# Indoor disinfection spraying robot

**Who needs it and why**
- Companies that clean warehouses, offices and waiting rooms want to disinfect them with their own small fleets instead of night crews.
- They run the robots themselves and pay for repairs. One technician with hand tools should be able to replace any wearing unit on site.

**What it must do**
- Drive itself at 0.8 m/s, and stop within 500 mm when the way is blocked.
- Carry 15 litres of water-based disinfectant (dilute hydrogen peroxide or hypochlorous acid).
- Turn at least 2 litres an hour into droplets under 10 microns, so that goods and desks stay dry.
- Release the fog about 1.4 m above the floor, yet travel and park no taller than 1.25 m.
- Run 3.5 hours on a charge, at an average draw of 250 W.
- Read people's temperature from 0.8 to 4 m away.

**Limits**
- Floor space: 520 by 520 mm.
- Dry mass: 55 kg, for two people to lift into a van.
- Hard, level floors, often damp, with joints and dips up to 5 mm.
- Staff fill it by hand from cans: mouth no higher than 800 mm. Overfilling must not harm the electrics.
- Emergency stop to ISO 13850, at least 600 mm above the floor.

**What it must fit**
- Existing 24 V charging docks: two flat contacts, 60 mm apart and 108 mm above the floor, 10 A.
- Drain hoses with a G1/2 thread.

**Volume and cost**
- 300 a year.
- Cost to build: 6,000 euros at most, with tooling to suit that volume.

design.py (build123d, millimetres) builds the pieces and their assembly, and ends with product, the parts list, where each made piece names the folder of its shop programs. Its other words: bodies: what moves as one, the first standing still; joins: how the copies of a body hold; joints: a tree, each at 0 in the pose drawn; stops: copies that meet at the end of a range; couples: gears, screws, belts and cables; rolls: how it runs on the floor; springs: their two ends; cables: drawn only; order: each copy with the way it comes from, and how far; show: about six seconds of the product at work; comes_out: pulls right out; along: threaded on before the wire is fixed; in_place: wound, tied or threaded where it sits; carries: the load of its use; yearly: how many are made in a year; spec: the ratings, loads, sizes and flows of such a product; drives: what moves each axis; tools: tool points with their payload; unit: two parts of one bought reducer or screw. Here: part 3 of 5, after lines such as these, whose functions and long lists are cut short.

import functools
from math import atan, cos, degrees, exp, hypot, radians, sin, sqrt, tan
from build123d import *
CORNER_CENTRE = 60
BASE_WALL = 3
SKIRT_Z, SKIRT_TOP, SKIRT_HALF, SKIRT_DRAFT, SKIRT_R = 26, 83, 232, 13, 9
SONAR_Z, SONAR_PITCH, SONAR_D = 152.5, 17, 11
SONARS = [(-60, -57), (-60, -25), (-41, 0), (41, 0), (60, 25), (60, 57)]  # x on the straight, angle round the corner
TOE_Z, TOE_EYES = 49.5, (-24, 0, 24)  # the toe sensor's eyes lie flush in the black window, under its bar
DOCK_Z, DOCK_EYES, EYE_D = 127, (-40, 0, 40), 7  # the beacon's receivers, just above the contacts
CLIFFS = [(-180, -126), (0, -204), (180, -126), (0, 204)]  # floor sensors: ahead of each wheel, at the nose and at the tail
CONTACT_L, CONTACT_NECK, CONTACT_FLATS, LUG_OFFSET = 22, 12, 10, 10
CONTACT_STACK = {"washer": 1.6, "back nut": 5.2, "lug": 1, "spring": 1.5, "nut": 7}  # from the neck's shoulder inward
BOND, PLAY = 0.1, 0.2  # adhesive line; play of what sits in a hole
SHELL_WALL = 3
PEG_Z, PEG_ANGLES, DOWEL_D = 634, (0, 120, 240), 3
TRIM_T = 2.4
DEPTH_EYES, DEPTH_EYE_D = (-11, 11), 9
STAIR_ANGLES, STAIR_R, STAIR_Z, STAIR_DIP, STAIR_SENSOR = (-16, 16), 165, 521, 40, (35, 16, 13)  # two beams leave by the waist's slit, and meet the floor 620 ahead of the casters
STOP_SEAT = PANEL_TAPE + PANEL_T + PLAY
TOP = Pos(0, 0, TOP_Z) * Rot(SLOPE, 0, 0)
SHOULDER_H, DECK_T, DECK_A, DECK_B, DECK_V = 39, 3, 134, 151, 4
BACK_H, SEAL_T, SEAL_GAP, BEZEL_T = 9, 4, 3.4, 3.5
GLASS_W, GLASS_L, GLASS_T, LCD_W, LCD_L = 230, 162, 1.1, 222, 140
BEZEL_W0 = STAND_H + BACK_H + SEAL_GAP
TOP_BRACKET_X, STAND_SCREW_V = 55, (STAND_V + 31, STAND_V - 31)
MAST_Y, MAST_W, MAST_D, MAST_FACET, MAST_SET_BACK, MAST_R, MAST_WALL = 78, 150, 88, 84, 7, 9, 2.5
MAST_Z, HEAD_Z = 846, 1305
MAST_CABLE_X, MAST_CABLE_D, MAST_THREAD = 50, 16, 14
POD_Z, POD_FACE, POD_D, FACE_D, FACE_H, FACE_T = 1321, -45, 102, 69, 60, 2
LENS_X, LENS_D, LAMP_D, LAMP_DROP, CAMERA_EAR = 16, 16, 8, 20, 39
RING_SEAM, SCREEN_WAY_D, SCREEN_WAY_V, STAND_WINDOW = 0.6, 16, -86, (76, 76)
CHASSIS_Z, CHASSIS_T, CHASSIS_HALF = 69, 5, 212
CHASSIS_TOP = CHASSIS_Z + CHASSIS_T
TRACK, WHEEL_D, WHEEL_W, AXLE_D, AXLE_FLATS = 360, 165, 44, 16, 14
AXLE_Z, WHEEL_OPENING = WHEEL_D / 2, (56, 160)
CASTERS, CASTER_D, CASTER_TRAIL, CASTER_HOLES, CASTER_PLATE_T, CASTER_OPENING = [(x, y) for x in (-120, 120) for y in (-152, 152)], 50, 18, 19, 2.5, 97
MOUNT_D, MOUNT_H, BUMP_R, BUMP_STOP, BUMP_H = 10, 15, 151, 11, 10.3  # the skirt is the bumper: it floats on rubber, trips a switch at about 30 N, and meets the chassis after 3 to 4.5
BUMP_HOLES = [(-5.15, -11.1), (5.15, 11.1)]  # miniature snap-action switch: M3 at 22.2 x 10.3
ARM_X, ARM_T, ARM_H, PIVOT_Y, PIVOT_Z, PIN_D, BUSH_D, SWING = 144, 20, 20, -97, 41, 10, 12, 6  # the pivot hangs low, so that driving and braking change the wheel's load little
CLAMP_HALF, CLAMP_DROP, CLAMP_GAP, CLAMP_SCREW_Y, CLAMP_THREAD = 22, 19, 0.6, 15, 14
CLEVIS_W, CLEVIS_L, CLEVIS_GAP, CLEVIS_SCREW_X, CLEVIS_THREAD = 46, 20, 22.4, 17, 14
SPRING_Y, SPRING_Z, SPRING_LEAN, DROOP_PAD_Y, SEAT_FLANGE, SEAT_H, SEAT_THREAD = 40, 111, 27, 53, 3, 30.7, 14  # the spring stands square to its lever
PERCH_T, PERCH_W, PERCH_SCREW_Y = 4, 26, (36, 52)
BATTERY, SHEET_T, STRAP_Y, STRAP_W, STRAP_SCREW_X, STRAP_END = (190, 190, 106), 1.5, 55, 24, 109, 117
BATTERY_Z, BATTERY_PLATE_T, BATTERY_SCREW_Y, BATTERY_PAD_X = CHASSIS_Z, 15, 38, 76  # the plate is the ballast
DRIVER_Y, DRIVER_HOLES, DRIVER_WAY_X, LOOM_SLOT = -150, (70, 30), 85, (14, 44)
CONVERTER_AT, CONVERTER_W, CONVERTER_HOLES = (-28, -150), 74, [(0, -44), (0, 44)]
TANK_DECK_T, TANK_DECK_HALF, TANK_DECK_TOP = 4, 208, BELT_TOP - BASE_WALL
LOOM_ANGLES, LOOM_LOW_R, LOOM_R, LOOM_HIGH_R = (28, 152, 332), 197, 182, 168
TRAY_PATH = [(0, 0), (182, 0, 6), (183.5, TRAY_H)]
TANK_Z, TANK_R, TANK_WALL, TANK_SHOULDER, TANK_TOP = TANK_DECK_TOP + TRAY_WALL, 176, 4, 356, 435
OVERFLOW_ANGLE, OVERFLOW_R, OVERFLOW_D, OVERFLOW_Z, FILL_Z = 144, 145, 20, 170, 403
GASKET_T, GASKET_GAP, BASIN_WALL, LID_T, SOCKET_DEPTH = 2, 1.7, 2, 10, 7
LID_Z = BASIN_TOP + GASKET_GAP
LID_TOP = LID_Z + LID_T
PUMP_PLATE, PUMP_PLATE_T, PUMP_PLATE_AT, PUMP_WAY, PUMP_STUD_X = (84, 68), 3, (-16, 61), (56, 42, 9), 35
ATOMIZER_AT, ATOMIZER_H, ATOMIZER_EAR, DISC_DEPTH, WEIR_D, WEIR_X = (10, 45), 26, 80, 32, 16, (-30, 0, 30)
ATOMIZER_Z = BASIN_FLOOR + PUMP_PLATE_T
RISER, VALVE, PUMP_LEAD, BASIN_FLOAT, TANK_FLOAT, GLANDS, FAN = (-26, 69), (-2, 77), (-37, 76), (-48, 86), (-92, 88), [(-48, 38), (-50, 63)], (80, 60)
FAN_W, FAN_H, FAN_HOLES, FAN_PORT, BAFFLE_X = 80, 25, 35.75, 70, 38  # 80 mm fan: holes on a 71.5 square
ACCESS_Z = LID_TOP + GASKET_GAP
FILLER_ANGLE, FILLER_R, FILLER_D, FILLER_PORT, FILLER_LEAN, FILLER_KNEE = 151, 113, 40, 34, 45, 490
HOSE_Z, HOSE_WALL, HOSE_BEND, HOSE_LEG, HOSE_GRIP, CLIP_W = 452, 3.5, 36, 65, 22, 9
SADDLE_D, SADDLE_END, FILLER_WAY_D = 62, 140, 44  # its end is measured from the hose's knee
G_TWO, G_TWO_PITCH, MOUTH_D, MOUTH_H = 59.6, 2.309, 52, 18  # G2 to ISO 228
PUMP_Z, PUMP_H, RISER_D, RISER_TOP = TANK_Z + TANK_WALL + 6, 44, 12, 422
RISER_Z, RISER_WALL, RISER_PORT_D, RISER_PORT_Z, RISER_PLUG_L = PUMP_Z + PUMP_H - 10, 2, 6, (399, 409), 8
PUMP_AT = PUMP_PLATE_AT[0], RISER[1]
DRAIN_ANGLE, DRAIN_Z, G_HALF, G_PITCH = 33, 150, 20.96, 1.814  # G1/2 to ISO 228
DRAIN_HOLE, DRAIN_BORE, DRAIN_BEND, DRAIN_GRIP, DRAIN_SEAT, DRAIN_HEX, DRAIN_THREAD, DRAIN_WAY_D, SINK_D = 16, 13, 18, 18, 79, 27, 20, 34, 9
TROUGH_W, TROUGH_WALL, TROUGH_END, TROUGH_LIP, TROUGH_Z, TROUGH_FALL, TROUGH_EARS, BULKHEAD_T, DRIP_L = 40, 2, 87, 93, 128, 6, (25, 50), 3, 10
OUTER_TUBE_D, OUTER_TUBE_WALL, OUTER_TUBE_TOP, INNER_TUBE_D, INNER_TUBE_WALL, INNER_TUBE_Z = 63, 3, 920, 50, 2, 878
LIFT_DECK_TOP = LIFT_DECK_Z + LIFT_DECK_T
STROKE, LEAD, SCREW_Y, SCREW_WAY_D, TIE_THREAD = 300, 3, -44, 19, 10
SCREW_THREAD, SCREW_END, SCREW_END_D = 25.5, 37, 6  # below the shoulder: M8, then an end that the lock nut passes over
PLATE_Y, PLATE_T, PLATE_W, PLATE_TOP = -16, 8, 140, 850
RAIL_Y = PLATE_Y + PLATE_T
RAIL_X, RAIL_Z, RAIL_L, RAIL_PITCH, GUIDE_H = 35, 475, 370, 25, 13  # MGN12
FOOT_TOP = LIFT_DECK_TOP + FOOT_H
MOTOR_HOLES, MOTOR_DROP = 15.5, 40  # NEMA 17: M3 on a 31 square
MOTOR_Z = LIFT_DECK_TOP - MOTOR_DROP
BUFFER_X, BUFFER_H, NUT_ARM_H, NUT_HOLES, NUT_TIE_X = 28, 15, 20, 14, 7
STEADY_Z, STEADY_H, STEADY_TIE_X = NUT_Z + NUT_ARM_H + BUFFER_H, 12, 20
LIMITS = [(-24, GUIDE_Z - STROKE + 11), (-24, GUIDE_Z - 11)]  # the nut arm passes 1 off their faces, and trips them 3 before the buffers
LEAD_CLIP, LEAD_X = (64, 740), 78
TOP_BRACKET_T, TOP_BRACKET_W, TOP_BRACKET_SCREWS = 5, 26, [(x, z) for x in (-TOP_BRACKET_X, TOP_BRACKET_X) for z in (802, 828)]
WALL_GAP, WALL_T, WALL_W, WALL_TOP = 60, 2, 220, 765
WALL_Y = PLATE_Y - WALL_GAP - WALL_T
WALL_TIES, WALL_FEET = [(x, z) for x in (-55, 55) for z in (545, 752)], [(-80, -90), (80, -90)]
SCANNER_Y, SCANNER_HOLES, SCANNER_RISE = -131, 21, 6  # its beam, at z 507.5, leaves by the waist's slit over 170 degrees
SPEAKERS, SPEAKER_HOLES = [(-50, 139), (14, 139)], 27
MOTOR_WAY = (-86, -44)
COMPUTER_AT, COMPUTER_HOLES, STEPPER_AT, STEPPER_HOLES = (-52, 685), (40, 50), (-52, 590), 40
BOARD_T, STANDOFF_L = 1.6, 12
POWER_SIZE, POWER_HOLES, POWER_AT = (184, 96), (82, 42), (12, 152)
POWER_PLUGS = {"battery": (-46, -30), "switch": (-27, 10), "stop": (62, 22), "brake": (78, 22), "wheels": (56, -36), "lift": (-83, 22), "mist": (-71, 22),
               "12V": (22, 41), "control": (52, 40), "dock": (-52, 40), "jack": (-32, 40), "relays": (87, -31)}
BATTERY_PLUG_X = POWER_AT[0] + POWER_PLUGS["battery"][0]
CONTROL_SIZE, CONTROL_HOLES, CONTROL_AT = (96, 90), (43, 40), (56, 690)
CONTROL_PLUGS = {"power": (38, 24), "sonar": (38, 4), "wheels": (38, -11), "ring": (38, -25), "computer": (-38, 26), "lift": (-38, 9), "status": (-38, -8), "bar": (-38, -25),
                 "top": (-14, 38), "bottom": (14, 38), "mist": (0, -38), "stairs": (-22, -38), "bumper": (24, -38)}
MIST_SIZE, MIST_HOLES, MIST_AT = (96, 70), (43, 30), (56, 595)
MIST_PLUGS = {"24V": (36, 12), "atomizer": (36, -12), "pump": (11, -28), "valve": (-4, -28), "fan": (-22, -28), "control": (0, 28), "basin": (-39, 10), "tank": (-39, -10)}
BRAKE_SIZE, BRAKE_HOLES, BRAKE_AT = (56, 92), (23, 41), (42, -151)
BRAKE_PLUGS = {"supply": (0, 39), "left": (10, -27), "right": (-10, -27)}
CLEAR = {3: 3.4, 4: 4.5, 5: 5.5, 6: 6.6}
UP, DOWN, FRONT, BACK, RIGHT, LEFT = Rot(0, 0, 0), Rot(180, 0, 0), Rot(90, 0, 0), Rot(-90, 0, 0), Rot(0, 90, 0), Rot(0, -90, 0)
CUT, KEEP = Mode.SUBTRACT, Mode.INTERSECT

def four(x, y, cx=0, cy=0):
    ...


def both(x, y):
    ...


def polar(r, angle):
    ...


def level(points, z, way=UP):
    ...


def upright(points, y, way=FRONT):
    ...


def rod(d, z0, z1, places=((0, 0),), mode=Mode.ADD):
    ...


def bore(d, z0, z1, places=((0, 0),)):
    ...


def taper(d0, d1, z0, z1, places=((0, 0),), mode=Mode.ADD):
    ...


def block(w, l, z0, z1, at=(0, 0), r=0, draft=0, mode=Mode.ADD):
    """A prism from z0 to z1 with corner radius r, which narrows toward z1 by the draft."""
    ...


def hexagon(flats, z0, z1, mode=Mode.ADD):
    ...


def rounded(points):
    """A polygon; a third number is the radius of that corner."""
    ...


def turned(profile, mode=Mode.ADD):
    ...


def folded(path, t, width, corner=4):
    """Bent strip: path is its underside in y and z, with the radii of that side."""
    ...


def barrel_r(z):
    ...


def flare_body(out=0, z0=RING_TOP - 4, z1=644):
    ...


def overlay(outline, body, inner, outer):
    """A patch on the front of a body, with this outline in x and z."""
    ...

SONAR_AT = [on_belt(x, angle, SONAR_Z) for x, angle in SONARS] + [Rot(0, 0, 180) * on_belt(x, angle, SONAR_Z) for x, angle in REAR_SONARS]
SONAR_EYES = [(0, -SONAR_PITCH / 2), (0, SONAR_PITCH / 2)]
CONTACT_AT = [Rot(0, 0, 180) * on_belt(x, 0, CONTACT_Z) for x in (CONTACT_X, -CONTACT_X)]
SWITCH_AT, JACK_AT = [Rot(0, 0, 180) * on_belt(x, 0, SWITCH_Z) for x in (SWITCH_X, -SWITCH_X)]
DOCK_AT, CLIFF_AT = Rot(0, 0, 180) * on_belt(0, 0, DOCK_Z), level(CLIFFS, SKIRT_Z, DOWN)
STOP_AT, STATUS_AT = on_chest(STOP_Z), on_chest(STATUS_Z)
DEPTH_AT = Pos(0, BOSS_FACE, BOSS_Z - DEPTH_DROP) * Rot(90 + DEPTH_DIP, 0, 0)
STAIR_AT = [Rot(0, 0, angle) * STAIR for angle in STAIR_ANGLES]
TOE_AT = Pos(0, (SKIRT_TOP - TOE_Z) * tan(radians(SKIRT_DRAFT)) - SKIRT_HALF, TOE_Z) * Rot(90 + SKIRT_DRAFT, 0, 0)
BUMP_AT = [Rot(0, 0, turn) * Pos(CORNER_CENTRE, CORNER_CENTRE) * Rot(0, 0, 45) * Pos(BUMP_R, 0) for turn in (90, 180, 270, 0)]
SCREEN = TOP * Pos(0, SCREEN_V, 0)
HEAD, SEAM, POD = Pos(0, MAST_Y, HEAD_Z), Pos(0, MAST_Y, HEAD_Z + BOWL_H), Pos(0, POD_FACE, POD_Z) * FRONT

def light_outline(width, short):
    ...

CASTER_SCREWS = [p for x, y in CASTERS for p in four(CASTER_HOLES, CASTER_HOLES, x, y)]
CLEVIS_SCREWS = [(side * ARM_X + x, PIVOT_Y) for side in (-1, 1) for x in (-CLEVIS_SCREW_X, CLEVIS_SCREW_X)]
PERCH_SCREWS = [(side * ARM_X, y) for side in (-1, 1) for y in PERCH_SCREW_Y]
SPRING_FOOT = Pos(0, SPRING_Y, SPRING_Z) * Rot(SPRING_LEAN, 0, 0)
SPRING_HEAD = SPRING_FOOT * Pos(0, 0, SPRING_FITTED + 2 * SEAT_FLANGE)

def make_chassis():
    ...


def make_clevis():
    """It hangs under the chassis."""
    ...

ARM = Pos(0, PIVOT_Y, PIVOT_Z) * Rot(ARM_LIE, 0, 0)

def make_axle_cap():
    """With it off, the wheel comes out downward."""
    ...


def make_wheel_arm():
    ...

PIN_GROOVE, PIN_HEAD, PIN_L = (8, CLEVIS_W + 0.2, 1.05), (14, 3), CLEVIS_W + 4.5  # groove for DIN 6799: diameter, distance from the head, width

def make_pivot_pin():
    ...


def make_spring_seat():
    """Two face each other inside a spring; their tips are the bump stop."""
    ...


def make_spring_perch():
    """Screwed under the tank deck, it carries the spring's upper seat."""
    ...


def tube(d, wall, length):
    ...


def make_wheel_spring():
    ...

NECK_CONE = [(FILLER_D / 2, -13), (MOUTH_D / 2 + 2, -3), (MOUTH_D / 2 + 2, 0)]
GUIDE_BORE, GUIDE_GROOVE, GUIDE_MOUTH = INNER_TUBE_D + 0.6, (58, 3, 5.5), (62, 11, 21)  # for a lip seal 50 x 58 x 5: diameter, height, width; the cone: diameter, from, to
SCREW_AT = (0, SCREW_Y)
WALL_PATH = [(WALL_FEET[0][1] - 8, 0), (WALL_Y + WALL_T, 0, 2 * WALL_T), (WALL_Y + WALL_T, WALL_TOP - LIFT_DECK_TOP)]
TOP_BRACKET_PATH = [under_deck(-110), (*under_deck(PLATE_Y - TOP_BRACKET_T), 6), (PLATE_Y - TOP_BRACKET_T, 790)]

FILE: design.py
def make_top_bracket():
    with BuildPart() as bracket:
        add(folded(TOP_BRACKET_PATH, TOP_BRACKET_T, TOP_BRACKET_W))
        bore(CLEAR[4], 0, TOP_BRACKET_T, upright([(0, z) for x, z in TOP_BRACKET_SCREWS if x > 0], PLATE_Y))
        bore(4, -DECK_T - TOP_BRACKET_T, 0, [TOP * Pos(0, v) for v in STAND_SCREW_V])
    return bracket.part


COMPUTER_SCREWS = four(*COMPUTER_HOLES, *COMPUTER_AT)
STEPPER_SCREWS = [(STEPPER_AT[0] + x, STEPPER_AT[1]) for x in (-STEPPER_HOLES, STEPPER_HOLES)]
WALL_BOARD_SCREWS = four(*CONTROL_HOLES, *CONTROL_AT) + four(*MIST_HOLES, *MIST_AT)


def make_splash_wall():
    with BuildPart() as wall:
        add(folded(WALL_PATH, WALL_T, WALL_W, 6))
        bore(CLEAR[4], 0, WALL_T, WALL_FEET)
        for d, holes in ((CLEAR[4], WALL_TIES), (4.2, COMPUTER_SCREWS + STEPPER_SCREWS + WALL_BOARD_SCREWS)):
            bore(d, -WALL_T, 0, upright([(x, z - LIFT_DECK_TOP) for x, z in holes], WALL_Y))
    return wall.part


def board(size, holes):
    with BuildPart() as bare:
        block(*size, 0, BOARD_T)
        bore(3.2, 0, BOARD_T, four(*holes))
    return bare.part


def make_power_board():
    return board(POWER_SIZE, POWER_HOLES)


def make_control_board():
    return board(CONTROL_SIZE, CONTROL_HOLES)


def make_mist_board():
    return board(MIST_SIZE, MIST_HOLES)


def make_brake_board():
    return board(BRAKE_SIZE, BRAKE_HOLES)


# ---------------------------------------------------------------- standard parts
@functools.cache
def cap_screw(d, length):
    """ISO 4762"""
    head, key = {3: (5.5, 2.5), 4: (7, 3), 5: (8.5, 4), 6: (10, 5)}[d]
    with BuildPart() as screw:
        turned([(0, -length), (0.38 * d, -length), (d / 2, 0.12 * d - length), (d / 2, 0), (head / 2, 0), (head / 2, 0.9 * d), (head / 2 - 0.1 * d, d), (0, d)])
        hexagon(key, 0.45 * d, d, CUT)
    return screw.part


@functools.cache
def button_screw(d, length):
    """ISO 7380"""
    head, key = {3: (5.7, 2), 4: (7.6, 2.5), 5: (9.5, 3), 6: (10.5, 4)}[d]
    with BuildPart() as screw:
        turned([(0, -length), (0.38 * d, -length), (d / 2, 0.12 * d - length), (d / 2, 0), (head / 2, 0), (head / 2, 0.08 * d), (0.45 * head, 0.22 * d), (0.42 * d, 0.55 * d), (0, 0.55 * d)])
        hexagon(key, 0.22 * d, d, CUT)
    return screw.part


@functools.cache
def tapping_screw(d, length):
    with BuildPart() as screw:
        turned([(0, -length), (0.1 * d, -length), (d / 2, 0.8 * d - length), (d / 2, 0), (0.95 * d, 0), (0.95 * d, 0.48 * d), (0.62 * d, 0.83 * d), (0, 0.83 * d)])
        block(d, d / 5, 0.38 * d, d, mode=CUT)
        block(d / 5, d, 0.38 * d, d, mode=CUT)
    return screw.part


def sunk_screw(d, length):
    """ISO 10642"""
    with BuildPart() as screw:
        turned([(0, -length), (0.4 * d, -length), (d / 2, 0.1 * d - length), (d / 2, -0.62 * d), (1.12 * d, 0), (0, 0)])
        hexagon({3: 2, 4: 2.5}[d], -0.45 * d, 0, CUT)
    return screw.part


def make_seat_stud():
    """ISO 4026"""
    with BuildPart() as stud:
        rod(4, -20, 0)
        chamfer(stud.edges().filter_by(GeomType.CIRCLE), 0.5)
        hexagon(2, -2.5, 0, CUT)
    return stud.part


@functools.cache
def nut(d, flats, height):
    with BuildPart() as piece:
        hexagon(flats, 0, height)
        bore(d, 0, height)
    return piece.part


def lock_nut(d):
    """ISO 10511"""
    flats, body, height = {4: (7, 3.2, 5), 6: (10, 5.2, 7), 8: (13, 6.8, 9.2)}[d]
    with BuildPart() as piece:
        hexagon(flats, 0, body)
        taper(0.94 * flats, 0.8 * flats, body, height)
        bore(d, 0, height)
    return piece.part


def dowel(length):
    """ISO 2338"""
    with BuildPart() as pin:
        rod(DOWEL_D, 0, length)
        chamfer(pin.edges().filter_by(GeomType.CIRCLE), 0.3)
    return pin.part


def make_band_peg():
    """ISO 8752, drawn as fitted."""
    with BuildPart() as pin:
        add(dowel(6))
        bore(DOWEL_D - 1.2, 0, 6)
        block(DOWEL_D, 0.2, 0, 6, (DOWEL_D / 2, 0), mode=CUT)
    return pin.part


def make_cleat_insert():
    with BuildPart() as insert:
        turned([(2, -8), (2.5, -8), (2.5, 0), (2, 0)])
    return insert.part


def make_clinch_nut():
    with BuildPart() as piece:
        turned([(1.5, -0.9), (2.1, -0.9), (2.1, 0), (3.15, 0), (3.15, 1.5), (1.5, 1.5)])
    return piece.part


def spacer(d, flats, length, stud):
    with BuildPart() as piece:
        hexagon(flats, 0, length)
        rod(d, -stud, 0)
        bore(d, length - 12, length)
    return piece.part

def make_pivot_bush():
    with BuildPart() as bush:
        turned([(PIN_D / 2 + 0.02, -8), (BUSH_D / 2, -8), (BUSH_D / 2, 0), (9, 0), (9, 1), (PIN_D / 2 + 0.02, 1)])
    return bush.part


def make_pin_clip():
    with BuildPart() as clip:
        add(tube(16, 4, 1))
        block(10, 6, 0, 1, (5, 0), mode=CUT)
    return clip.part


def make_droop_pad():
    with BuildPart() as foot:
        rod(10, -3, 0)
    return foot.part


def make_lift_buffer():
    with BuildPart() as buffer:
        rod(10, 0, BUFFER_H)
        rod(4, -6, 0)
    return buffer.part


def make_skirt_mount():
    with BuildPart() as mount:
        rod(MOUNT_D, 0, MOUNT_H)
        rod(4, -10, 0)
        bore(4, MOUNT_H - 6, MOUNT_H)
    return mount.part


def make_tube_seal():
    """A U-ring whose thin lips face down; they follow the tube's play and drag with about 15 N."""
    bore_r, groove_r = INNER_TUBE_D / 2, GUIDE_GROOVE[0] / 2
    with BuildPart() as ring:
        turned([(bore_r - 0.5, 0.5), (bore_r + 0.5, 0), (bore_r + 1.4, 3), (groove_r - 1.4, 3), (groove_r - 0.7, 0), (groove_r + 0.3, 0.5), (groove_r - 0.1, 5), (bore_r + 0.3, 5)])
    return ring.part


def make_cable_gland():
    with BuildPart() as gland:
        turned([(0, -8), (6, -8), (6, 5.5), (8.4, 5.5), (8.4, 16), (6, 22), (0, 22)])
        hexagon(15, 0, 3.5)
        bore(6.5, -8, 22)
    return gland.part


def lamp(d, height):
    with BuildPart() as piece:
        turned([(0, -3), (d / 2 + 0.6, -3), (d / 2 + 0.6, 0), (d / 2, 0), (d / 2, height, 1.5), (0, height)])
    return piece.part


def make_status_lamp():
    with BuildPart() as piece:
        add(lamp(5, 2.4))
        block(10, 20, -BOARD_T, 0, (0, 6), 1)
    return piece.part


# ---------------------------------------------------------------- bought units
HUB_GAP = TRACK / 2 - WHEEL_W / 2 - ARM_X - ARM_T / 2


def make_hub_stator():
    """z = 0 is the axle's shoulder; the cable leaves through the axle."""
    with BuildPart() as stator:
        rod(AXLE_D - 0.04, -ARM_T - 2, 0)
        rod(24, 0, HUB_GAP + WHEEL_W - 4)
        rod(112, HUB_GAP + 8, HUB_GAP + WHEEL_W - 10)
        for side in (-1, 1):
            block(4, AXLE_D, -ARM_T - 2, 0, (side * (AXLE_FLATS / 2 + 2), 0), mode=CUT)
        bore(7, -ARM_T - 2, -ARM_T)
    return stator.part


def make_hub_rotor():
    z0, z1 = HUB_GAP, HUB_GAP + WHEEL_W
    with BuildPart() as rotor:
        turned([(12.03, z0), (50, z0), (54, z0 + 2), (65, z0 + 2), (65, z1 - 2), (54, z1 - 2), (50, z1), (0, z1), (0, z1 - 3.9), (12.03, z1 - 3.9),
                (12.03, z1 - 9.9), (56.5, z1 - 9.9), (56.5, z0 + 7.9), (12.03, z0 + 7.9)])
    return rotor.part


def make_tyre():
    with BuildPart() as tyre:
        turned([(65, HUB_GAP), (WHEEL_D / 2, HUB_GAP, 10), (WHEEL_D / 2, HUB_GAP + WHEEL_W, 10), (65, HUB_GAP + WHEEL_W)])
    return tyre.part


def make_caster_plate():
    with BuildPart() as plate:
        block(50, 50, -CASTER_PLATE_T, 0, r=5)
        turned([(0, -1), (17, -1), (17, -7), (5, -7), (5, -10.2), (9, -10.2), (9, -13), (0, -13)])
        bore(CLEAR[5], -CASTER_PLATE_T, 0, four(CASTER_HOLES, CASTER_HOLES))
    return plate.part


def make_caster_fork():
    axle = CASTER_D / 2 - CHASSIS_Z
    with BuildPart() as fork:
        extrude(Plane.YZ * rounded([(-11, -7.1), (CASTER_TRAIL - 7, axle - 7, 5), (CASTER_TRAIL + 8, axle - 7, 5), (11, -7.1)]), 12.5, both=True)
        block(20.4, 80, axle - 10, -10.1, mode=CUT)
        rod(34, -10.1, -7.1)
        bore(10.1, -11, -7)
        rod(6, -13.5, 13.5, [Pos(0, CASTER_TRAIL, axle) * RIGHT])
    return fork.part


def make_caster_wheel():
    with BuildPart() as wheel:
        turned([(3.04, -10), (7, -10), (8, -9), (CASTER_D / 2, -9, 4), (CASTER_D / 2, 9, 4), (8, 9), (7, 10), (3.04, 10)])
    return wheel.part


def make_battery():
    with BuildPart() as battery:
        block(*BATTERY[:2], 0, BATTERY[2])
        fillet(battery.edges(), 3)
        block(18, 12, 62, 72, (BATTERY_PLUG_X, BATTERY[1] / 2))
    return battery.part


def cased_unit(size, flange, holes, d, fins=0):
    """A driver or computer in its own case, on a flange 2 thick."""
    w, l, h = size
    with BuildPart() as unit:
        block(*flange, 0, 2, r=3)
        block(w, l, 0, h, r=3)
        for k in range(fins):
            block(3, l, h - 5, h, ((k - (fins - 1) / 2) * 7, 0), mode=CUT)
        bore(CLEAR[d], 0, 2, holes)
    return unit.part


def make_wheel_driver():
    return cased_unit((126, 96, 31), (150, 96), four(*DRIVER_HOLES), 4, 11)


def make_mist_converter():
    """The chassis is its heat sink."""
    return cased_unit((CONVERTER_W, CONVERTER_W, 32), (CONVERTER_W, 100), CONVERTER_HOLES, 4, 9)


def make_computer():
    return cased_unit((96, 88, 32), (96, 108), four(*COMPUTER_HOLES), 3, 11)


def make_lift_driver():
    return cased_unit((70, 55, 21), (88, 55), [(-STEPPER_HOLES, 0), (STEPPER_HOLES, 0)], 3)


def grommet(t):
    with BuildPart() as piece:
        rod(MAST_CABLE_D + 2.5, -1.5, t + 1.5)
        bore(MAST_CABLE_D + 3, 0, t)
        rod(MAST_CABLE_D, 0, t)
        bore(9, -2, t + 2)
    return piece.part


def make_screen_socket():
    with BuildPart() as body:
        rod(SCREEN_WAY_D, -16, 0)
        rod(SCREEN_WAY_D + 5, 0, 2)
        bore(10, -6, 2)
        block(2, 2, -6, 2, (0, 5))  # key
    return body.part


def make_screen_plug():
    with BuildPart() as plug:
        rod(10.05, -5.5, 2)
        block(2.2, 2.2, -5.5, 2, (0, 5), mode=CUT)
        rod(15, 2, 13)
        rod(8, 0, 14, [Pos(0, 0, 8) * RIGHT])
    return plug.part


def edge_strip(w, l, t, notch=False):
    """Lines a slot in a plate, or the half of it that is a notch."""
    with BuildPart() as strip:
        block(w, l, 0, t, r=6)
        for z in (-1.2, t):
            block(w + 3, l + 3, z, z + 1.2, r=7.5)
        block(w - 2.4, l - 2.4, -2, t + 2, r=4.8, mode=CUT)
        if notch:
            split(bisect_by=Plane.YZ.offset(-3), keep=Keep.BOTTOM)
    return strip.part


def make_lead_clip():
    loop = [Pos(LEAD_X - LEAD_CLIP[0], 0, 1) * FRONT]
    with BuildPart() as clip:
        block(18, 10, 0, 2, (4, 0))
        rod(7.4, -5, 5, loop)
        bore(5, -5, 5, loop)
        bore(CLEAR[4], 0, 2)
    return clip.part


def make_speaker():
    with BuildPart() as speaker:
        add(cased_unit((40, 44, 20), (40, 62), [(0, -SPEAKER_HOLES), (0, SPEAKER_HOLES)], 3))
        taper(14, 34, 15, 20, mode=CUT)
    return speaker.part


def make_scanner():
    with BuildPart() as scanner:
        block(55, 55, 0, 26, r=6)
        turned([(0, 26), (26, 26), (25, 51, 4), (0, 51)])
        bore(3, 0, 6, four(SCANNER_HOLES, SCANNER_HOLES))
    return scanner.part


def make_depth_camera():
    with BuildPart() as camera:
        block(60, 14, -32, -19, r=4)
        rod(DEPTH_EYE_D, -19, -2.2, [(x, 0) for x in DEPTH_EYES])
    return camera.part


def make_sonar():
    with BuildPart() as sonar:
        rod(SONAR_D, -8, 0, SONAR_EYES)
        block(18, 36, -14, -8, r=2)
    return sonar.part


def sensor_bar(eyes, reach=0):
    with BuildPart() as sensor:
        block(2 * eyes[-1] + 20, 11, -BASE_WALL - 7, -BASE_WALL - BOND, r=2)
        rod(EYE_D, -BASE_WALL - 1, reach, [(x, 0) for x in eyes])
    return sensor.part


def make_dock_sensor():
    return sensor_bar(DOCK_EYES)


def make_toe_sensor():
    """Its three eyes cover 130 degrees across, from the floor to above the sonars."""
    return sensor_bar(TOE_EYES, TRIM_T)


def make_stair_sensor():
    w, h, depth = STAIR_SENSOR
    with BuildPart() as sensor:
        block(w, h, -depth, 0, r=2)
        bore(10, -1, 0, both(7, 0))
    return sensor.part


def make_bumper_switch():
    """Its leaf lies at the skirt's wall, and trips after 1."""
    with BuildPart() as switch:
        block(16, 28, 0, BUMP_H, r=2)
        extrude(Pos(0, 0, 3) * rounded([(7, -12), (8, -12), (16.2, 6), (16.2, 9), (15.7, 9), (15.7, 6.2)]), 4)
        bore(3.2, 0, BUMP_H, BUMP_HOLES)
    return switch.part


def make_cliff_sensor():
    with BuildPart() as sensor:
        block(16, 12, -BASE_WALL - 7, -BASE_WALL - BOND, r=2)
        rod(EYE_D, -BASE_WALL - 1, -0.5)
    return sensor.part


CONTACT_SIDE = [(2.3, -CONTACT_L), (3, 0.7 - CONTACT_L), (3, -BASE_WALL), (CONTACT_NECK / 2, -BASE_WALL), (CONTACT_NECK / 2, 0), (11, 0), (11, 4)]


def make_charge_contact():
    """The dock's sprung fingers press on its face. Its neck keys it in the hatch and bears the back nut, so that the lug is clamped on metal alone."""
    with BuildPart() as contact:
        turned([(0, -CONTACT_L), *CONTACT_SIDE, (0, 4)])
        turned([(2.3, -BASE_WALL - 2), (4, -BASE_WALL - 2), (4, -BASE_WALL), (2.3, -BASE_WALL)], CUT)
        for at in both(CONTACT_FLATS / 2 + 1, 0):
            block(2, CONTACT_NECK, -BASE_WALL, 0, at, mode=CUT)
    return contact.part


def make_contact_lug():
    with BuildPart() as lug:
        rod(12, 0, CONTACT_STACK["lug"])
        block(5, LUG_OFFSET, 0, CONTACT_STACK["lug"], (0, -LUG_OFFSET / 2))
        rod(5.4, 0, 12, [(0, -LUG_OFFSET)])
        bore(6.4, 0, CONTACT_STACK["lug"])
    return lug.part


def on_contacts(name):
    depth = BASE_WALL + sum(list(CONTACT_STACK.values())[:list(CONTACT_STACK).index(name)])
    return [place * Pos(0, 0, -depth) * DOWN for place in CONTACT_AT]


def make_main_switch():
    with BuildPart() as switch:
        turned([(0, -20), (9, -20), (9, -12), (11, -12), (11, 0), (13.5, 0), (12.5, 2.5), (0, 2.5)])
        block(12, 15, 2, 5, r=3)
    return switch.part


def make_charge_jack():
    with BuildPart() as jack:
        turned([(0, -20), (8, -20), (8, -12), (11, -12), (11, 0), (13.5, 0), (13.5, 2), (8, 2), (8, -8), (0, -8)])
        rod(2.5, -8, 0, [(-3.5, 0), (3.5, 0)])
    return jack.part


def make_stop_switch():
    with BuildPart() as switch:
        turned([(0, -38), (10, -38), (10, -14), (11, -14), (11, 0), (14.5, 0), (14, 3), (6, 3), (6, 8), (0, 8)])
    return switch.part


def make_stop_knob():
    with BuildPart() as knob:
        turned([(0, 8), (6, 8), (6, 6), (16, 6), (16.5, 12.5, 2.5), (8, 14), (0, 14)])
    return knob.part


def make_ring_strip():
    (r0, _, _), (r1, z1) = TRAY_PATH[1:]
    low, high = (r0 + (r1 - r0) * z / z1 + 0.1 for z in (8, 18))
    with BuildPart() as strip:
        turned([(low, 8), (low + 1.5, 8), (high + 1.5, 18), (high, 18)])
    return strip.part


def make_bar_strip():
    return overlay(light_outline(12, 4), flare_body, -SHELL_WALL - BOND - 2, -SHELL_WALL - BOND)


def make_display():
    """z = 0 is the underside of the cover glass; its Android board hangs in the stand."""
    with BuildPart() as display:
        block(GLASS_W, GLASS_L, 0, GLASS_T, r=2)
        block(LCD_W, LCD_L, -7, 0, r=1)
        block(217, 136, 0, GLASS_T, mode=CUT)
        block(90, 40, -17, -7, (0, 18))
    return display.part


def make_display_face():
    with BuildPart() as face:
        block(217, 136, 0, GLASS_T)
    return face.part


def make_head_camera():
    with BuildPart() as camera:
        block(54, 24, -29, -6, r=3)
        block(2 * CAMERA_EAR + 8, 10, -13, -11, r=3)
        rod(LENS_D, -6, -1.2, [(-LENS_X, 0), (LENS_X, 0)])
        taper(7, 12, -3, -1.2, [(-LENS_X, 0), (LENS_X, 0)], CUT)
        bore(3.2, -13, -11, [(-CAMERA_EAR, 0), (CAMERA_EAR, 0)])
    return camera.part


def make_atomizer():
    with BuildPart() as atomizer:
        block(146, 34, 0, ATOMIZER_H, r=12)
        bore(20, ATOMIZER_H - 2, ATOMIZER_H, [(23 * (k - 2.5), 0) for k in range(6)])
        block(18, 12, 3.2 - PUMP_PLATE_T, 6.2 - PUMP_PLATE_T, (ATOMIZER_EAR - 3, 0), 3)
        bore(CLEAR[4], 0, 8, [(ATOMIZER_EAR, 0)])
    return atomizer.part


def make_pump():
    with BuildPart() as pump:
        block(52, 38, 0, PUMP_H - 12, (PUMP_AT[0] - RISER[0], 0), 8)
        rod(18, 0, PUMP_H)
        bore(RISER_D - 0.15, PUMP_H - 10, PUMP_H)
        bore(8, 0, PUMP_H)
    return pump.part


def make_riser_plug():
    with BuildPart() as plug:
        rod(RISER_D - 2 * RISER_WALL - BOND, -RISER_PLUG_L, 0)
        chamfer(plug.edges().sort_by(Axis.Z)[0], 1)
        rod(RISER_D, 0, 2)
    return plug.part


def make_return_valve():
    """It stands on the pump plate, takes in at its foot, and lets out through its stem."""
    with BuildPart() as valve:
        block(26, 26, 0, 36, r=5)
        rod(RISER_D, -10, 0)
        bore(6, -10, 7)
        bore(5, 0, 13, [Pos(0, 0, 3.5) * BACK])
    return valve.part


def float_switch(length, floats):
    with BuildPart() as switch:
        rod(8, -length, LID_T + 2)
        hexagon(13, -3, 0)
        for z in floats:
            rod(18, -z, 16 - z)
    return switch.part


def make_basin_float():
    return float_switch(76, [72])


def make_tank_float():
    return float_switch(230, [70, 226])


def make_fan_frame():
    with BuildPart() as frame:
        block(FAN_W, FAN_W, 0, FAN_H, r=4)
        bore(76, 0, FAN_H)
        block(78, 4, 0, 3)
        block(4, 78, 0, 3)
        rod(30, 0, 3)
        turned([(0, 3), (4, 3), (4, 14), (6, 14), (6, 17), (0, 17)])
        bore(CLEAR[4], 0, FAN_H, four(FAN_HOLES, FAN_HOLES))
    return frame.part


def make_fan_rotor():
    with BuildPart() as rotor:
        turned([(4.04, 3.5), (15, 3.5), (15, 23), (0, 23), (0, 17.1), (6.1, 17.1), (6.1, 13.9), (4.04, 13.9)])
        with PolarLocations(24, 7), Locations(Pos(0, 0, 13.5) * Rot(40, 0, 0)):
            Box(24, 16, 1.2)
    return rotor.part


def hose_tail(tip):
    return [(4.5, tip), (DRAIN_BORE / 2 - 1, tip), (DRAIN_BORE / 2, tip + 3)]


def make_drain_spigot():
    """z = 0 is the tank's underside."""
    with BuildPart() as spigot:
        turned([*hose_tail(-DRIP_L - DRAIN_GRIP), (DRAIN_BORE / 2, -8), (12, -3), (12, 0), (DRAIN_HOLE / 2, 0), (DRAIN_HOLE / 2, TANK_WALL), (4.5, TANK_WALL)])
    return spigot.part


DRAIN_SHANK = 14


def make_drain_valve():
    """Shut by its own spring; a G1/2 hose end, screwed in through the belt's opening, pushes it open. z = 0 is the back of its hexagon."""
    with BuildPart() as valve:
        turned([*hose_tail(-DRAIN_SHANK - DRAIN_GRIP), (DRAIN_BORE / 2, 1 - DRAIN_SHANK), (DRAIN_THREAD / 2, 1 - DRAIN_SHANK), (DRAIN_THREAD / 2, 0), (4.5, 0)])
        hexagon(DRAIN_HEX, 0, 16)
        bore(G_HALF, 2, 16)
    return valve.part


def make_overflow_valve():
    """Its bill opens under 50 of liquid, and keeps the fan's air in."""
    with BuildPart() as valve:
        extrude(Plane.XZ * rounded([(-1.2, -22), (1.2, -22), (13, -1), (13, 10), (-13, 10), (-13, -1)]), 13, both=True)
        rod(OVERFLOW_D + 3, -22, 10, mode=KEEP)
        bore(OVERFLOW_D - 0.8, 0, 10)
        taper(1, OVERFLOW_D - 4, -18, 0, mode=CUT)
    return valve.part


def elbow_hose(d, corners, bend):
    """Its ends are stretched over tails of diameter d."""
    with BuildPart() as hose:
        with BuildLine(Plane.XZ):
            FilletPolyline(*corners, radius=bend)
        with BuildSketch(Plane.XY.offset(corners[0][1])):
            Circle(d / 2 + HOSE_WALL)
            Circle((d - PLAY) / 2, mode=CUT)
        sweep()
    return hose.part


def make_filler_hose():
    return elbow_hose(FILLER_D, [(0, HOSE_Z - FILLER_KNEE), (0, 0), polar(HOSE_LEG, 90 - FILLER_LEAN)], HOSE_BEND)


def make_drain_hose():
    return elbow_hose(DRAIN_BORE, [(0, TANK_Z - DRIP_L - DRAIN_Z), (0, 0), (DRAIN_SEAT - DRAIN_SHANK, 0)], DRAIN_BEND)


def hose_clip(tail):
    d = tail + 2 * HOSE_WALL
    with BuildPart() as clip:
        rod(d + 1.4, 0, CLIP_W)
        rod(7, -9, 9, [Pos(0, d / 2 + 3.6, CLIP_W / 2) * RIGHT])
        bore(d, 0, CLIP_W)
    return clip.part


def make_filler_neck():
    """z = 0 is the underside of its flange."""
    tip, r = HOSE_LEG - HOSE_GRIP - SADDLE_END, FILLER_D / 2
    with BuildPart() as neck:
        turned([(r - 2.5, tip), (r - 1, tip), (r, tip + 3), *NECK_CONE, (SADDLE_D / 2, 0), (SADDLE_D / 2, 3), (G_TWO / 2, 3), (G_TWO / 2, MOUTH_H),
                (MOUTH_D / 2, MOUTH_H), (MOUTH_D / 2, -1), (r - 2.5, -12)])
    return neck.part


def make_filler_sieve():
    """Lies in the neck's cone and lifts out by hand."""
    r, rim = FILLER_D / 2 - 2.5, MOUTH_D / 2
    with BuildPart() as sieve:
        turned([(0, -80), (r - 3, -80), (r - 1, -12), (r, -12), (rim, -1), (rim - 1, MOUTH_H - 1), (rim - 2.2, MOUTH_H - 1), (rim - 1.4, -0.5), (r - 2.2, -11), (r - 4.2, -79), (0, -79)])
        block(14, FILLER_D, -74, -20, mode=CUT)
        block(FILLER_D, 14, -74, -20, mode=CUT)
    return sieve.part


def make_filler_cap():
    with BuildPart() as cap:
        turned([(G_TWO / 2, -12), (G_TWO / 2 + 3, -12), (G_TWO / 2 + 3, 3, 2), (0, 3), (0, 0), (G_TWO / 2, 0)])
        rod(3, -12, 0, [polar(G_TWO / 2 + 2.5, angle) for angle in range(15, 360, 30)])
    return cap.part


def make_lift_motor():
    with BuildPart() as motor:
        block(42, 42, -48, 0)
        chamfer(motor.edges().filter_by(Axis.Z), 3)
        block(38, 38, -62, -48, r=6)
        rod(22, 0, 2)
        turned([(0, -44), (13, -44), (13, -6), (2.53, -6), (2.53, 2), (0, 2)], CUT)
        bore(3, -5, 0, four(MOTOR_HOLES, MOTOR_HOLES))
    return motor.part


def make_lift_rotor():
    with BuildPart() as rotor:
        turned([(0, -43.9), (12.8, -43.9), (12.8, -6.1), (2.5, -6.1), (2.5, 20), (0, 20)])
        block(2, 5, 6, 20, (3, 0), mode=CUT)
    return rotor.part


def make_coupling():
    with BuildPart() as coupling:
        rod(18, 0, 25)
        bore(5, 0, 25)
        bore(SCREW_END_D, 12, 25)
        for z in (0, 17):
            block(9, 0.8, z, z + 8, (4.5, 0), mode=CUT)
    return coupling.part


def make_lead_screw():
    """z = 0 is the shoulder on the lower bearings."""
    top = STEADY_Z + STEADY_H - FOOT_TOP
    with BuildPart() as screw:
        rod(8, -SCREW_THREAD, top)
        chamfer(screw.edges().filter_by(GeomType.CIRCLE), 0.7)
        rod(SCREW_END_D, -SCREW_END, 0)
        chamfer(screw.faces().sort_by(Axis.Z)[0].edges(), 0.5)
        rod(12, 0, top - 7.5)
    return screw.part


def make_lead_nut():
    with BuildPart() as lead_nut:
        turned([(6.05, -7), (18, -7), (18, 0), (9.45, 0), (9.45, 18), (6.05, 18)])
        bore(4, -7, 0, [(-NUT_HOLES, 0), (NUT_HOLES, 0)])
    return lead_nut.part


def make_rail():
    holes = [(0, z) for z in range(10, RAIL_L, RAIL_PITCH)]
    with BuildPart() as rail:
        block(12, RAIL_L, -8, 0, (0, RAIL_L / 2))
        for side in (-1, 1):
            block(2, RAIL_L, -6.5, -4.5, (6 * side, RAIL_L / 2), mode=CUT)
        bore(3.5, -8, 0, holes)
        bore(6, -8, -3.5, holes)
    return rail.part


def make_rail_block():
    with BuildPart() as runner:
        block(27, 45.4, -GUIDE_H, -3)
        block(12.08, 45.4, -8.04, -3, mode=CUT)
        for side in (-1, 1):
            block(2, 45, -6.46, -4.54, (6.04 * side, 0))
        bore(3, -GUIDE_H, 3.5 - GUIDE_H, four(10, 10))
    return runner.part


def make_limit_switch():
    with BuildPart() as switch:
        block(10, 28, 0, 8, (0, -8), 1)
        bore(CLEAR[3], 0, 8)
        bore(6.2, 4, 8)
    return switch.part


# ---------------------------------------------------------------- the loom
POWER, BRAKE = level([POWER_AT, BRAKE_AT], CHASSIS_Z + STANDOFF_L)
CONVERTER = Pos(*CONVERTER_AT, CHASSIS_TOP)
CONTROL, MIST = upright([CONTROL_AT, MIST_AT], WALL_Y + WALL_T - STANDOFF_L)
COMPUTER, LIFT_DRIVER = upright([COMPUTER_AT, STEPPER_AT], WALL_Y)
GLASS = SCREEN * Pos(0, 0, BEZEL_W0 + BEZEL_T - GLASS_T)


def spot(place, *point):
    return tuple((place * Pos(*point)).position)


def run(d, corners, body="frame"):
    """A cable's way on one body, with bends of 3.5 diameters at its corners."""
    points = [Vector(p) for p in corners]
    legs = [b - a for a, b in zip(points, points[1:])]
    room = [leg.length * (0.95 if k in (0, len(legs) - 1) else 0.49) for k, leg in enumerate(legs)]
    way = [(points[0], legs[0])]
    for k, (p, a, b) in enumerate(zip(points[1:], legs, legs[1:])):
        cut = min(max(3.5 * d * tan(radians(a.get_angle(b) / 2)), 2 * d), room[k], room[k + 1])
        way += [(p - a.normalized() * cut, a), (p + b.normalized() * cut, b)]
    return [[body, tuple(p), tuple(v.normalized())] for p, v in way + [(points[-1], legs[-1])]]


def cable(d, *corners, colour="black"):
    return {"d": d, "finish": f"{colour} rubber", "through": run(d, corners)}


def pair(*corners, d=1.3, body="frame"):
    """Two single wires side by side."""
    points = [Vector(p) for p in corners]
    ways = [(b - a).normalized() for a, b in zip(points, points[1:])]
    gaps = [ways[0].cross(Vector(1, 1, 1)).cross(ways[0]).normalized() * 0.7 * d]
    for a, b in zip(ways, ways[1:] + ways[-1:]):
        gaps.append(gaps[-1] - a * (gaps[-1].dot(a + b) / a.dot(a + b)))
    return [{"d": d, "finish": f"{colour} rubber", "through": run(d, [p + gap * side for p, gap in zip(points, gaps)], body)} for side, colour in ((1, "red"), (-1, "black"))]


def socket(place, plugs, name, reach):
    return [spot(place, *plugs[name], BOARD_T + z) for z in (0.5, reach)]


def behind(place, x, y, depth, reach):
    """Straight out of the back of what sits in a cover."""
    return [spot(place, x, y, -depth), spot(place, x, y, -depth - reach)]


def sonar(k, x, y=0):
    return behind(SONAR_AT[k], x, y, 14, 14)


def riser(angle, top):
    """Up from the base, between tank and shell, through both decks."""
    return [(*polar(r, angle), z) for r, z in ((LOOM_LOW_R, 166), (LOOM_LOW_R, 235), (LOOM_R, 290), (LOOM_R, 385), (LOOM_HIGH_R + 2, 435), (LOOM_HIGH_R + 2, top))]


def to_driver(side, y, top):
    """Down through the chassis, into the wheel driver's side."""
    return [(side * x, DRIVER_Y + y, z) for x, z in ((DRIVER_WAY_X, top), (DRIVER_WAY_X, CHASSIS_Z - 19), (63, CHASSIS_Z - 19))]


def corner(sx, sy, r, angles, z):
    """Round a corner of the base; the angles count from its front or rear."""
    return [(sx * (CORNER_CENTRE + x), sy * (CORNER_CENTRE + y), z) for y, x in (polar(r, angle) for angle in angles)]

def loom():
    power, control, mist = (functools.partial(socket, *board) for board in ((POWER, POWER_PLUGS), (CONTROL, CONTROL_PLUGS), (MIST, MIST_PLUGS)))
    rear_a, rear_b, front = LOOM_ANGLES
    (ax, ay), (bx, by), (sx, sy), (tx, _) = *GLANDS, *SPEAKERS
    (cliff_x, cliff_y), nose, floor = CLIFFS[2], CLIFFS[1][1], SKIRT_Z + BASE_WALL + 2.5
    bump_z, lugs = CHASSIS_TOP + 5, [[spot(place, 0, -LUG_OFFSET, z) for z in (30, 12)] for place in on_contacts("lug")]
    return [
        # battery (6 mm2); main switch, jack and dock contacts, each with a bight that lets the hatch come out 150
        *pair(*power("battery", 53.4), (BATTERY_PLUG_X, BATTERY[1] / 2 + 6, BATTERY_Z + 67), d=5),
        cable(5, *power("switch", 84), (-12, 114, 166), (-48, 114, 160), *behind(SWITCH_AT, 0, 0, 20, 30)[::-1], colour="red"),
        cable(6, *power("jack", 97), (-2, 135, 180), (40, 135, 150), *behind(JACK_AT, 0, 0, 20, 30)[::-1]),
        cable(3, *[(x - 2.5, y, z) for x, y, z in power("dock", 53)], (-52, 120, 135), (-52, 120, 110), (-30, 170, 116), *lugs[0]),
        cable(3, *[(x + 2.5, y, z) for x, y, z in power("dock", 40)], (0, 170, 124), (4, 125, 124), (24, 125, 108), (22, 175, 112), *lugs[1], colour="red"),
        # wheel drives (4 mm2)
        *pair(*power("wheels", 60), (110, 108, 142), (110, -120, 142), *to_driver(1, 3, 130), d=4.4),
        *pair(*power("brake", 26), (119, 112, 125), (119, -132, 130), *to_driver(1, -6, 120)),
        # brake board: its supply, and the three phases of each motor from the driver's terminals
        *pair(*power("relays", 32), (104, 100, 114), (104, -104, 126), *socket(BRAKE, BRAKE_PLUGS, "supply", 43)[::-1]),
        *[cable(5, *socket(BRAKE, BRAKE_PLUGS, side, z - CHASSIS_Z - STANDOFF_L - BOARD_T), *to_driver(-1, y, z)) for side, y, z in (("left", 2, 136), ("right", -10, 124))],
        *[{"d": 5, "finish": "black rubber", "through": run(5, [(s * 134, 0, AXLE_Z), (s * 115, 0, AXLE_Z), (s * 112, -10, 114)], f"{side} arm")
           + run(5, [(s * 107, -90, 112), *to_driver(s, 14, 108)])} for s, side in ((-1, "right"), (1, "left"))],
        # supplies and stop circuit, up the rear
        cable(5, *power("mist", 34), (-106, 128, 116), (-136, 104, 116), (-140, 72, 135), (-110, 40, 150), (-110, -112, 150), (-52, -130, 150), spot(CONVERTER, -24, 20, 32), colour="red"),
        cable(5, spot(CONVERTER, 24, 20, 32), (-4, -130, 156), (106, -112, 156), (106, 100, 156), (140, 106, 150), *riser(rear_a, 560), (150, -30, 607), (122, -114, 607), *mist("24V", 26)[::-1], colour="red"),
        cable(5, *power("control", 40), (110, 170, 125), (138, 112, 140), *riser(rear_a + 3.5, 660), (146, -30, 716), (124, -112, 716), *control("power", 22)[::-1], colour="grey"),
        cable(4, *power("stop", 50), (115, 125, 166), (130, 90, 170), *riser(rear_a - 3.5, 690), (146, -30, 752), (112, -112, 752), (45, -160, 752), (45, -160, 600), (-40, -160, 600),
              (-40, -160, 715), spot(STOP_AT, 0, 0, -62), spot(STOP_AT, 0, 0, STOP_SEAT - 38), colour="yellow"),
        cable(4, *power("lift", 28), (-135, 115, 108), (-152, 88, 125), *riser(rear_b + 2, 480), (-160, 20, 495), (-150, -30, 590), (-125, -90, 590), spot(LIFT_DRIVER, -35, 0, 12), colour="red"),
        cable(4, *power("12V", 58), (0, 182, 141), (-60, 184, 141), (-90, 172, 120), (-142, 112, 120), *riser(rear_b - 2, 490), (-168, 25, 510), (-146, -30, 700), (-125, -92, 700), spot(COMPUTER, -48, 15, 14), colour="red"),
        # sensor bus: along the belt's front, back along each side, and on to the hatch with a bight
        *[cable(4, *sonar(k, 5), *sonar(k + 1, -5)[::-1], colour="grey") for k in range(len(SONARS) - 1)],
        *[cable(4, *sonar(a, 5 * s, -12), (s * 216, -85, 140), (s * 216, 90, 140), *sonar(b, 5 * s, -12)[::-1], colour="grey") for s, a, b in ((-1, 0, 8), (1, 5, 9))],
        *[cable(4, *sonar(a, -5 * s, -12), *corner(s, 1, 138, (48, 24), 118), *sonar(b, -5 * s, -12)[::-1], colour="grey") for s, a, b in ((-1, 8, 6), (1, 9, 7))],
        cable(4, *sonar(7, 5, 10), (92, 125, 172), (56, 125, 168), *behind(DOCK_AT, -46, 0, 10, 24)[::-1], colour="grey"),
        cable(4, *behind(DOCK_AT, 0, 0, 10, 18), *sonar(-1, 0)[::-1], colour="grey"),
        # floor and toe sensors: their lead lies in the skirt in a bight, and is plugged in with the skirt 200 lower
        cable(4, *behind(SONAR_AT[6], -5, 0, 14, 20), (-112, 209, 100), (-112, 209, 58), (-62, 209, 44), (-60, 115, floor), (-4, 115, floor), (-4, -nose - 6, floor), colour="grey"),
        cable(4, (8, -nose, floor), (28, -nose, floor), (28, nose, floor), (8, nose, floor), colour="grey"),
        cable(3, (-8, nose, floor), (-22, nose, floor), (-28, nose + 2, TOE_Z), spot(TOE_AT, -28, 0, -10), colour="grey"),
        *[cable(3, spot(TOE_AT, s * 34, 0, -7), *corner(s, -1, 157, range(0, 61, 15), 55), (s * cliff_x, cliff_y, 55), (s * cliff_x, cliff_y, floor + 4.5), colour="grey") for s in (-1, 1)],
        # the bumper's four switches lie in series
        *[cable(2.5, spot(a, 0, 14, bump_z), *[spot(a, x - BUMP_R, y, bump_z) for x, y in (polar(BUMP_R, angle) for angle in (15, 30, 45))],
                *[spot(b, x - BUMP_R, -y, bump_z) for x, y in (polar(BUMP_R, angle) for angle in (45, 30, 15))], spot(b, 0, -14, bump_z), colour="yellow") for a, b in zip(BUMP_AT, BUMP_AT[1:])],
        # signals from the base, up the front
        cable(2.5, *[spot(BUMP_AT[2], x, 0, bump_z) for x in (-8, -20)], (182, -138, 110), *riser(front, 630), (120, -112, 630), *control("bumper", 22)[::-1], colour="yellow"),
        cable(4, *sonar(5, 5, 10), *riser(front - 1.5, 699), (120, -106, 699), *control("sonar", 18)[::-1], colour="grey"),
        cable(3, *to_driver(1, -13, 160)[::-1], (125, -100, 166), *riser(front + 1.5, 682), (116, -106, 682), *control("wheels", 18)[::-1], colour="grey"),
        *pair((*polar(185, front + 4.5), TANK_DECK_TOP + 13), (*polar(LOOM_LOW_R, front + 4.5), TANK_DECK_TOP + 18), *riser(front + 4.5, 665)[2:], (116, -106, 665), *control("ring", 18)[::-1]),
        *pair((6, 3.6 - barrel_r(396), 396), (30, -178, 396), (*polar(LOOM_HIGH_R, front - 4.5), 400), (*polar(LOOM_HIGH_R, front - 4.5), 640), (100, -122, 645), *control("bar", 30)[::-1]),
        *pair(*control("status", 60), (18, -148, 535), (-6, -150, 535), spot(STATUS_AT, 0, 0, -34), spot(STATUS_AT, 0, 0, -SHELL_WALL - 3.1)),
        # stair sensors: a bight lets them rise with the upper shell
        cable(3, *control("stairs", 36), (60, -128, 735), (76, -134, 735), (62, -134, 570), *behind(STAIR_AT[1], 8, 0, STAIR_SENSOR[2], 14)[::-1], colour="grey"),
        cable(3, *behind(STAIR_AT[1], -8, 0, STAIR_SENSOR[2], 20), *behind(STAIR_AT[0], 8, 0, STAIR_SENSOR[2], 20)[::-1], colour="grey"),
        # between the boards
        cable(3, *control("computer", 40), spot(COMPUTER, 43, 15, 50), spot(COMPUTER, 43, 15, 32), colour="grey"),
        cable(3, *control("lift", 48), spot(LIFT_DRIVER, 25, 20, 58), spot(LIFT_DRIVER, 25, 20, 21), colour="grey"),
        cable(3, *control("mist", 22), *mist("control", 22)[::-1], colour="grey"),
        # lift
        cable(4, spot(LIFT_DRIVER, -15, -27.5, 12), (-67, -90, 525), (-122, -90, 520), (-122, -55, 510), (*MOTOR_WAY, 505), (*MOTOR_WAY, MOTOR_Z - 55), (-19, SCREW_Y, MOTOR_Z - 55)),
        cable(2.5, (LIMITS[1][0], -20, LIMITS[1][1] - 6), (LIMITS[1][0], -20, 782), (-45, -20, 782), (-45, -116, 782), *control("top", 28)[::-1], colour="grey"),
        cable(2.5, (LIMITS[0][0], -20, LIMITS[0][1] + 6), (LIMITS[0][0], -20, 535), (-45, -20, 570), (-45, -20, 773), (-45, -122, 773), (50, -120, 745), *control("bottom", 24)[::-1], colour="grey"),
        # mist unit: its leads cross behind the lift's foot, under the carriage's way
        cable(5, *mist("atomizer", 26), (130, -112, 575), (132, -50, 500), (100, 6, 476), (-70, 6, 476), (-70, 10, 516), (ax, ay, 516), (ax, ay, LID_Z - 30), (ax + 2, ay, ATOMIZER_Z + ATOMIZER_H)),
        cable(2.6, *mist("pump", 20), (122, -106, 545), (124, -50, 490), (108, 12, 469), (-58, 12, 469), (-58, 17, 496), (bx - 1.4, by, 496), (bx - 1.4, by, 410),
              (*PUMP_LEAD, 370), (*PUMP_LEAD, PUMP_Z + PUMP_H - 12)),
        cable(2.6, *mist("valve", 20), (118, -106, 537), (128, -50, 482), (112, 16, 469), (-62, 16, 469), (-62, 20, 490), (bx + 1.4, by, 490), (bx + 1.4, by, 425),
              (VALVE[0] - 18, by - 10, 415), (*VALVE, 400), (*VALVE, ATOMIZER_Z + 36)),
        cable(2.6, *mist("fan", 20), (114, -106, 529), (136, -45, 474), (138, FAN[1] - 20, LID_TOP + 20), (FAN[0] + FAN_W / 2, FAN[1] - 20, LID_TOP + 20)),
        *[wire for name, at, reach, z, top in (("basin", BASIN_FLOAT, 28, 508, ACCESS_Z + LID_T + 2), ("tank", TANK_FLOAT, 24, 502, LID_TOP + 2))
          for wire in pair(*mist(name, reach), (-132, -88 - reach, z + 40), (-132, -20, z + 10), (-66, 40, z), (-66, at[1], z), (*at, z), (*at, top))],
        # computer
        cable(3, spot(COMPUTER, 10, -44, 25), (-42, -105, 480), (-42, SCANNER_Y, 480), (-27.5, SCANNER_Y, 480), colour="grey"),
        cable(3, spot(COMPUTER, -4, -44, 25), (-56, -105, 490), spot(DEPTH_AT, -52, 0, -27), spot(DEPTH_AT, -30, 0, -27), colour="grey"),
        *pair(spot(COMPUTER, -48, -20, 14), (-125, -92, 665), (-138, -38, 640), (-92, 100, 600), (-90, sy, 520), (-90, sy, 473), (sx - 22, sy, 473)),
        *pair(spot(COMPUTER, -48, -26, 14), (-121, -92, 659), (-134, -38, 634), (-88, 100, 594), (-86, sy - 12, 500), (tx - 33, sy - 12, 500), (tx - 33, sy - 12, 473), (tx - 22, sy - 12, 473)),
        *pair(spot(POD, 0, -LAMP_DROP, -7.5), spot(POD, 0, -LAMP_DROP, -20), spot(POD, 0, -12, -20), body="mast"),
        # the display's lead hangs in a loop behind the splash wall, which lets the deck's socket rise 330; the screen's own 220 of lead lie coiled in its stand
        cable(5, spot(COMPUTER, -36, 44, 16), (-88, -94, 780), (-88, -62, 780), (-88, -60, 600), (-116, -34, 600), (-112, -45, 794), (-40, -80, 794),
              spot(TOP, 0, SCREEN_WAY_V, -52), spot(TOP, 0, SCREEN_WAY_V, -16)),
        cable(4, *[spot(TOP, x, SCREEN_WAY_V + v, w) for x, v, w in ((14, 0, 8), (33, 0, 8), (33, 46, 8), (-33, 46, 8), (-33, -19, 10), (-6, -19, 20), (-6, 17, 20))]),
        # the head camera's lead hangs from its clip in a loop, which sinks by half the stroke and stays above the air duct
        {"d": 5, "finish": "black rubber", "through": run(5, [spot(COMPUTER, 30, 44, 16), (-22, -94, 790), (LEAD_X, -88, 802), (LEAD_X, RAIL_Y + 1, 802), (LEAD_X, RAIL_Y + 1, LEAD_CLIP[1] - 8)])
         + [["frame", (84, 32, 670), (0, 1, 0)]]
         + run(5, [(MAST_CABLE_X, MAST_Y, MAST_Z - 10), (MAST_CABLE_X, MAST_Y, POD_Z + 4), (5, 20, POD_Z), spot(POD, 5, 0, -29)], "mast")},
    ]


def copies(piece, places):
    return [place * piece for place in places]


def outward(x, y, z, way=UP):
    """A place on each side, z pointing away from the middle."""
    return [Pos(-x, y, z) * LEFT * way, Pos(x, y, z) * RIGHT * way]


def each_side(place):
    return [Pos(x, 0) * place for x in (-ARM_X, ARM_X)]


HERE = Location()
HUBS = outward(ARM_X + ARM_T / 2, 0, AXLE_Z)
BEARINGS = [Pos(*SCREW_AT, z) for z in (FOOT_TOP - 14, FOOT_TOP - 7, STEADY_Z + STEADY_H - 7)]
SKIRT_DROP = CHASSIS_Z - SKIRT_Z - BASE_WALL - MOUNT_H

if __name__ == "__main__":
    assembly = Compound(children=[
        # Chassis
        Pos(0, 0, CHASSIS_Z) * make_chassis(),  # Chassis-1
        *copies(make_caster_plate(), level(CASTERS, CHASSIS_Z)),  # Caster plate
        *copies(make_caster_fork(), level(CASTERS, CHASSIS_Z)),  # Caster fork
        *copies(make_caster_wheel(), level([(x, y + CASTER_TRAIL) for x, y in CASTERS], CASTER_D / 2, RIGHT)),  # Caster wheel
        *copies(button_screw(5, 8), level(CASTER_SCREWS, CHASSIS_Z - CASTER_PLATE_T, DOWN)),  # Caster screw
        *copies(make_clevis(), level(both(ARM_X, PIVOT_Y), CHASSIS_Z, DOWN)),  # Clevis
        *copies(button_screw(6, 16), level(CLEVIS_SCREWS, CHASSIS_TOP)),  # Clevis screw
        *copies(make_pivot_pin(), outward(ARM_X + CLEVIS_W / 2, PIVOT_Y, PIVOT_Z, DOWN)),  # Pivot pin
        *copies(make_pin_clip(), outward(ARM_X + CLEVIS_W / 2 - PIN_GROOVE[1] - 0.02, PIVOT_Y, PIVOT_Z, DOWN)),  # Pin clip
        *copies(make_wheel_arm(), each_side(ARM)),  # Wheel arm
        *copies(make_pivot_bush(), outward(ARM_X + ARM_T / 2, PIVOT_Y, PIVOT_Z) + outward(ARM_X - ARM_T / 2, PIVOT_Y, PIVOT_Z, DOWN)),  # Pivot bush
        *copies(make_hub_stator(), HUBS),  # Hub stator
        *copies(make_hub_rotor(), HUBS),  # Hub rotor
        *copies(make_tyre(), HUBS),  # Tyre
        *copies(make_axle_cap(), level(both(ARM_X, 0), AXLE_Z)),  # Axle cap
        *copies(cap_screw(6, 30), level(four(ARM_X, CLAMP_SCREW_Y), AXLE_Z - CLAMP_DROP, DOWN)),  # Axle screw
        *copies(make_spring_seat(), each_side(SPRING_FOOT) + each_side(SPRING_HEAD * DOWN)),  # Spring seat
        *copies(make_seat_stud(), each_side(SPRING_FOOT * Pos(0, 0, 11))),  # Arm seat screw
        *copies(make_spring_perch(), each_side(HERE)),  # Spring perch
        *copies(button_screw(4, 16), each_side(SPRING_HEAD * Pos(0, 0, PERCH_T))),  # Perch screw
        *copies(sunk_screw(4, 10), level(PERCH_SCREWS, TANK_DECK_TOP)),  # Deck seat screw
        *copies(make_wheel_spring(), each_side(SPRING_FOOT * Pos(0, 0, SEAT_FLANGE))),  # Wheel spring
        *copies(make_droop_pad(), level(both(ARM_X, DROOP_PAD_Y), CHASSIS_TOP, DOWN)),  # Droop pad
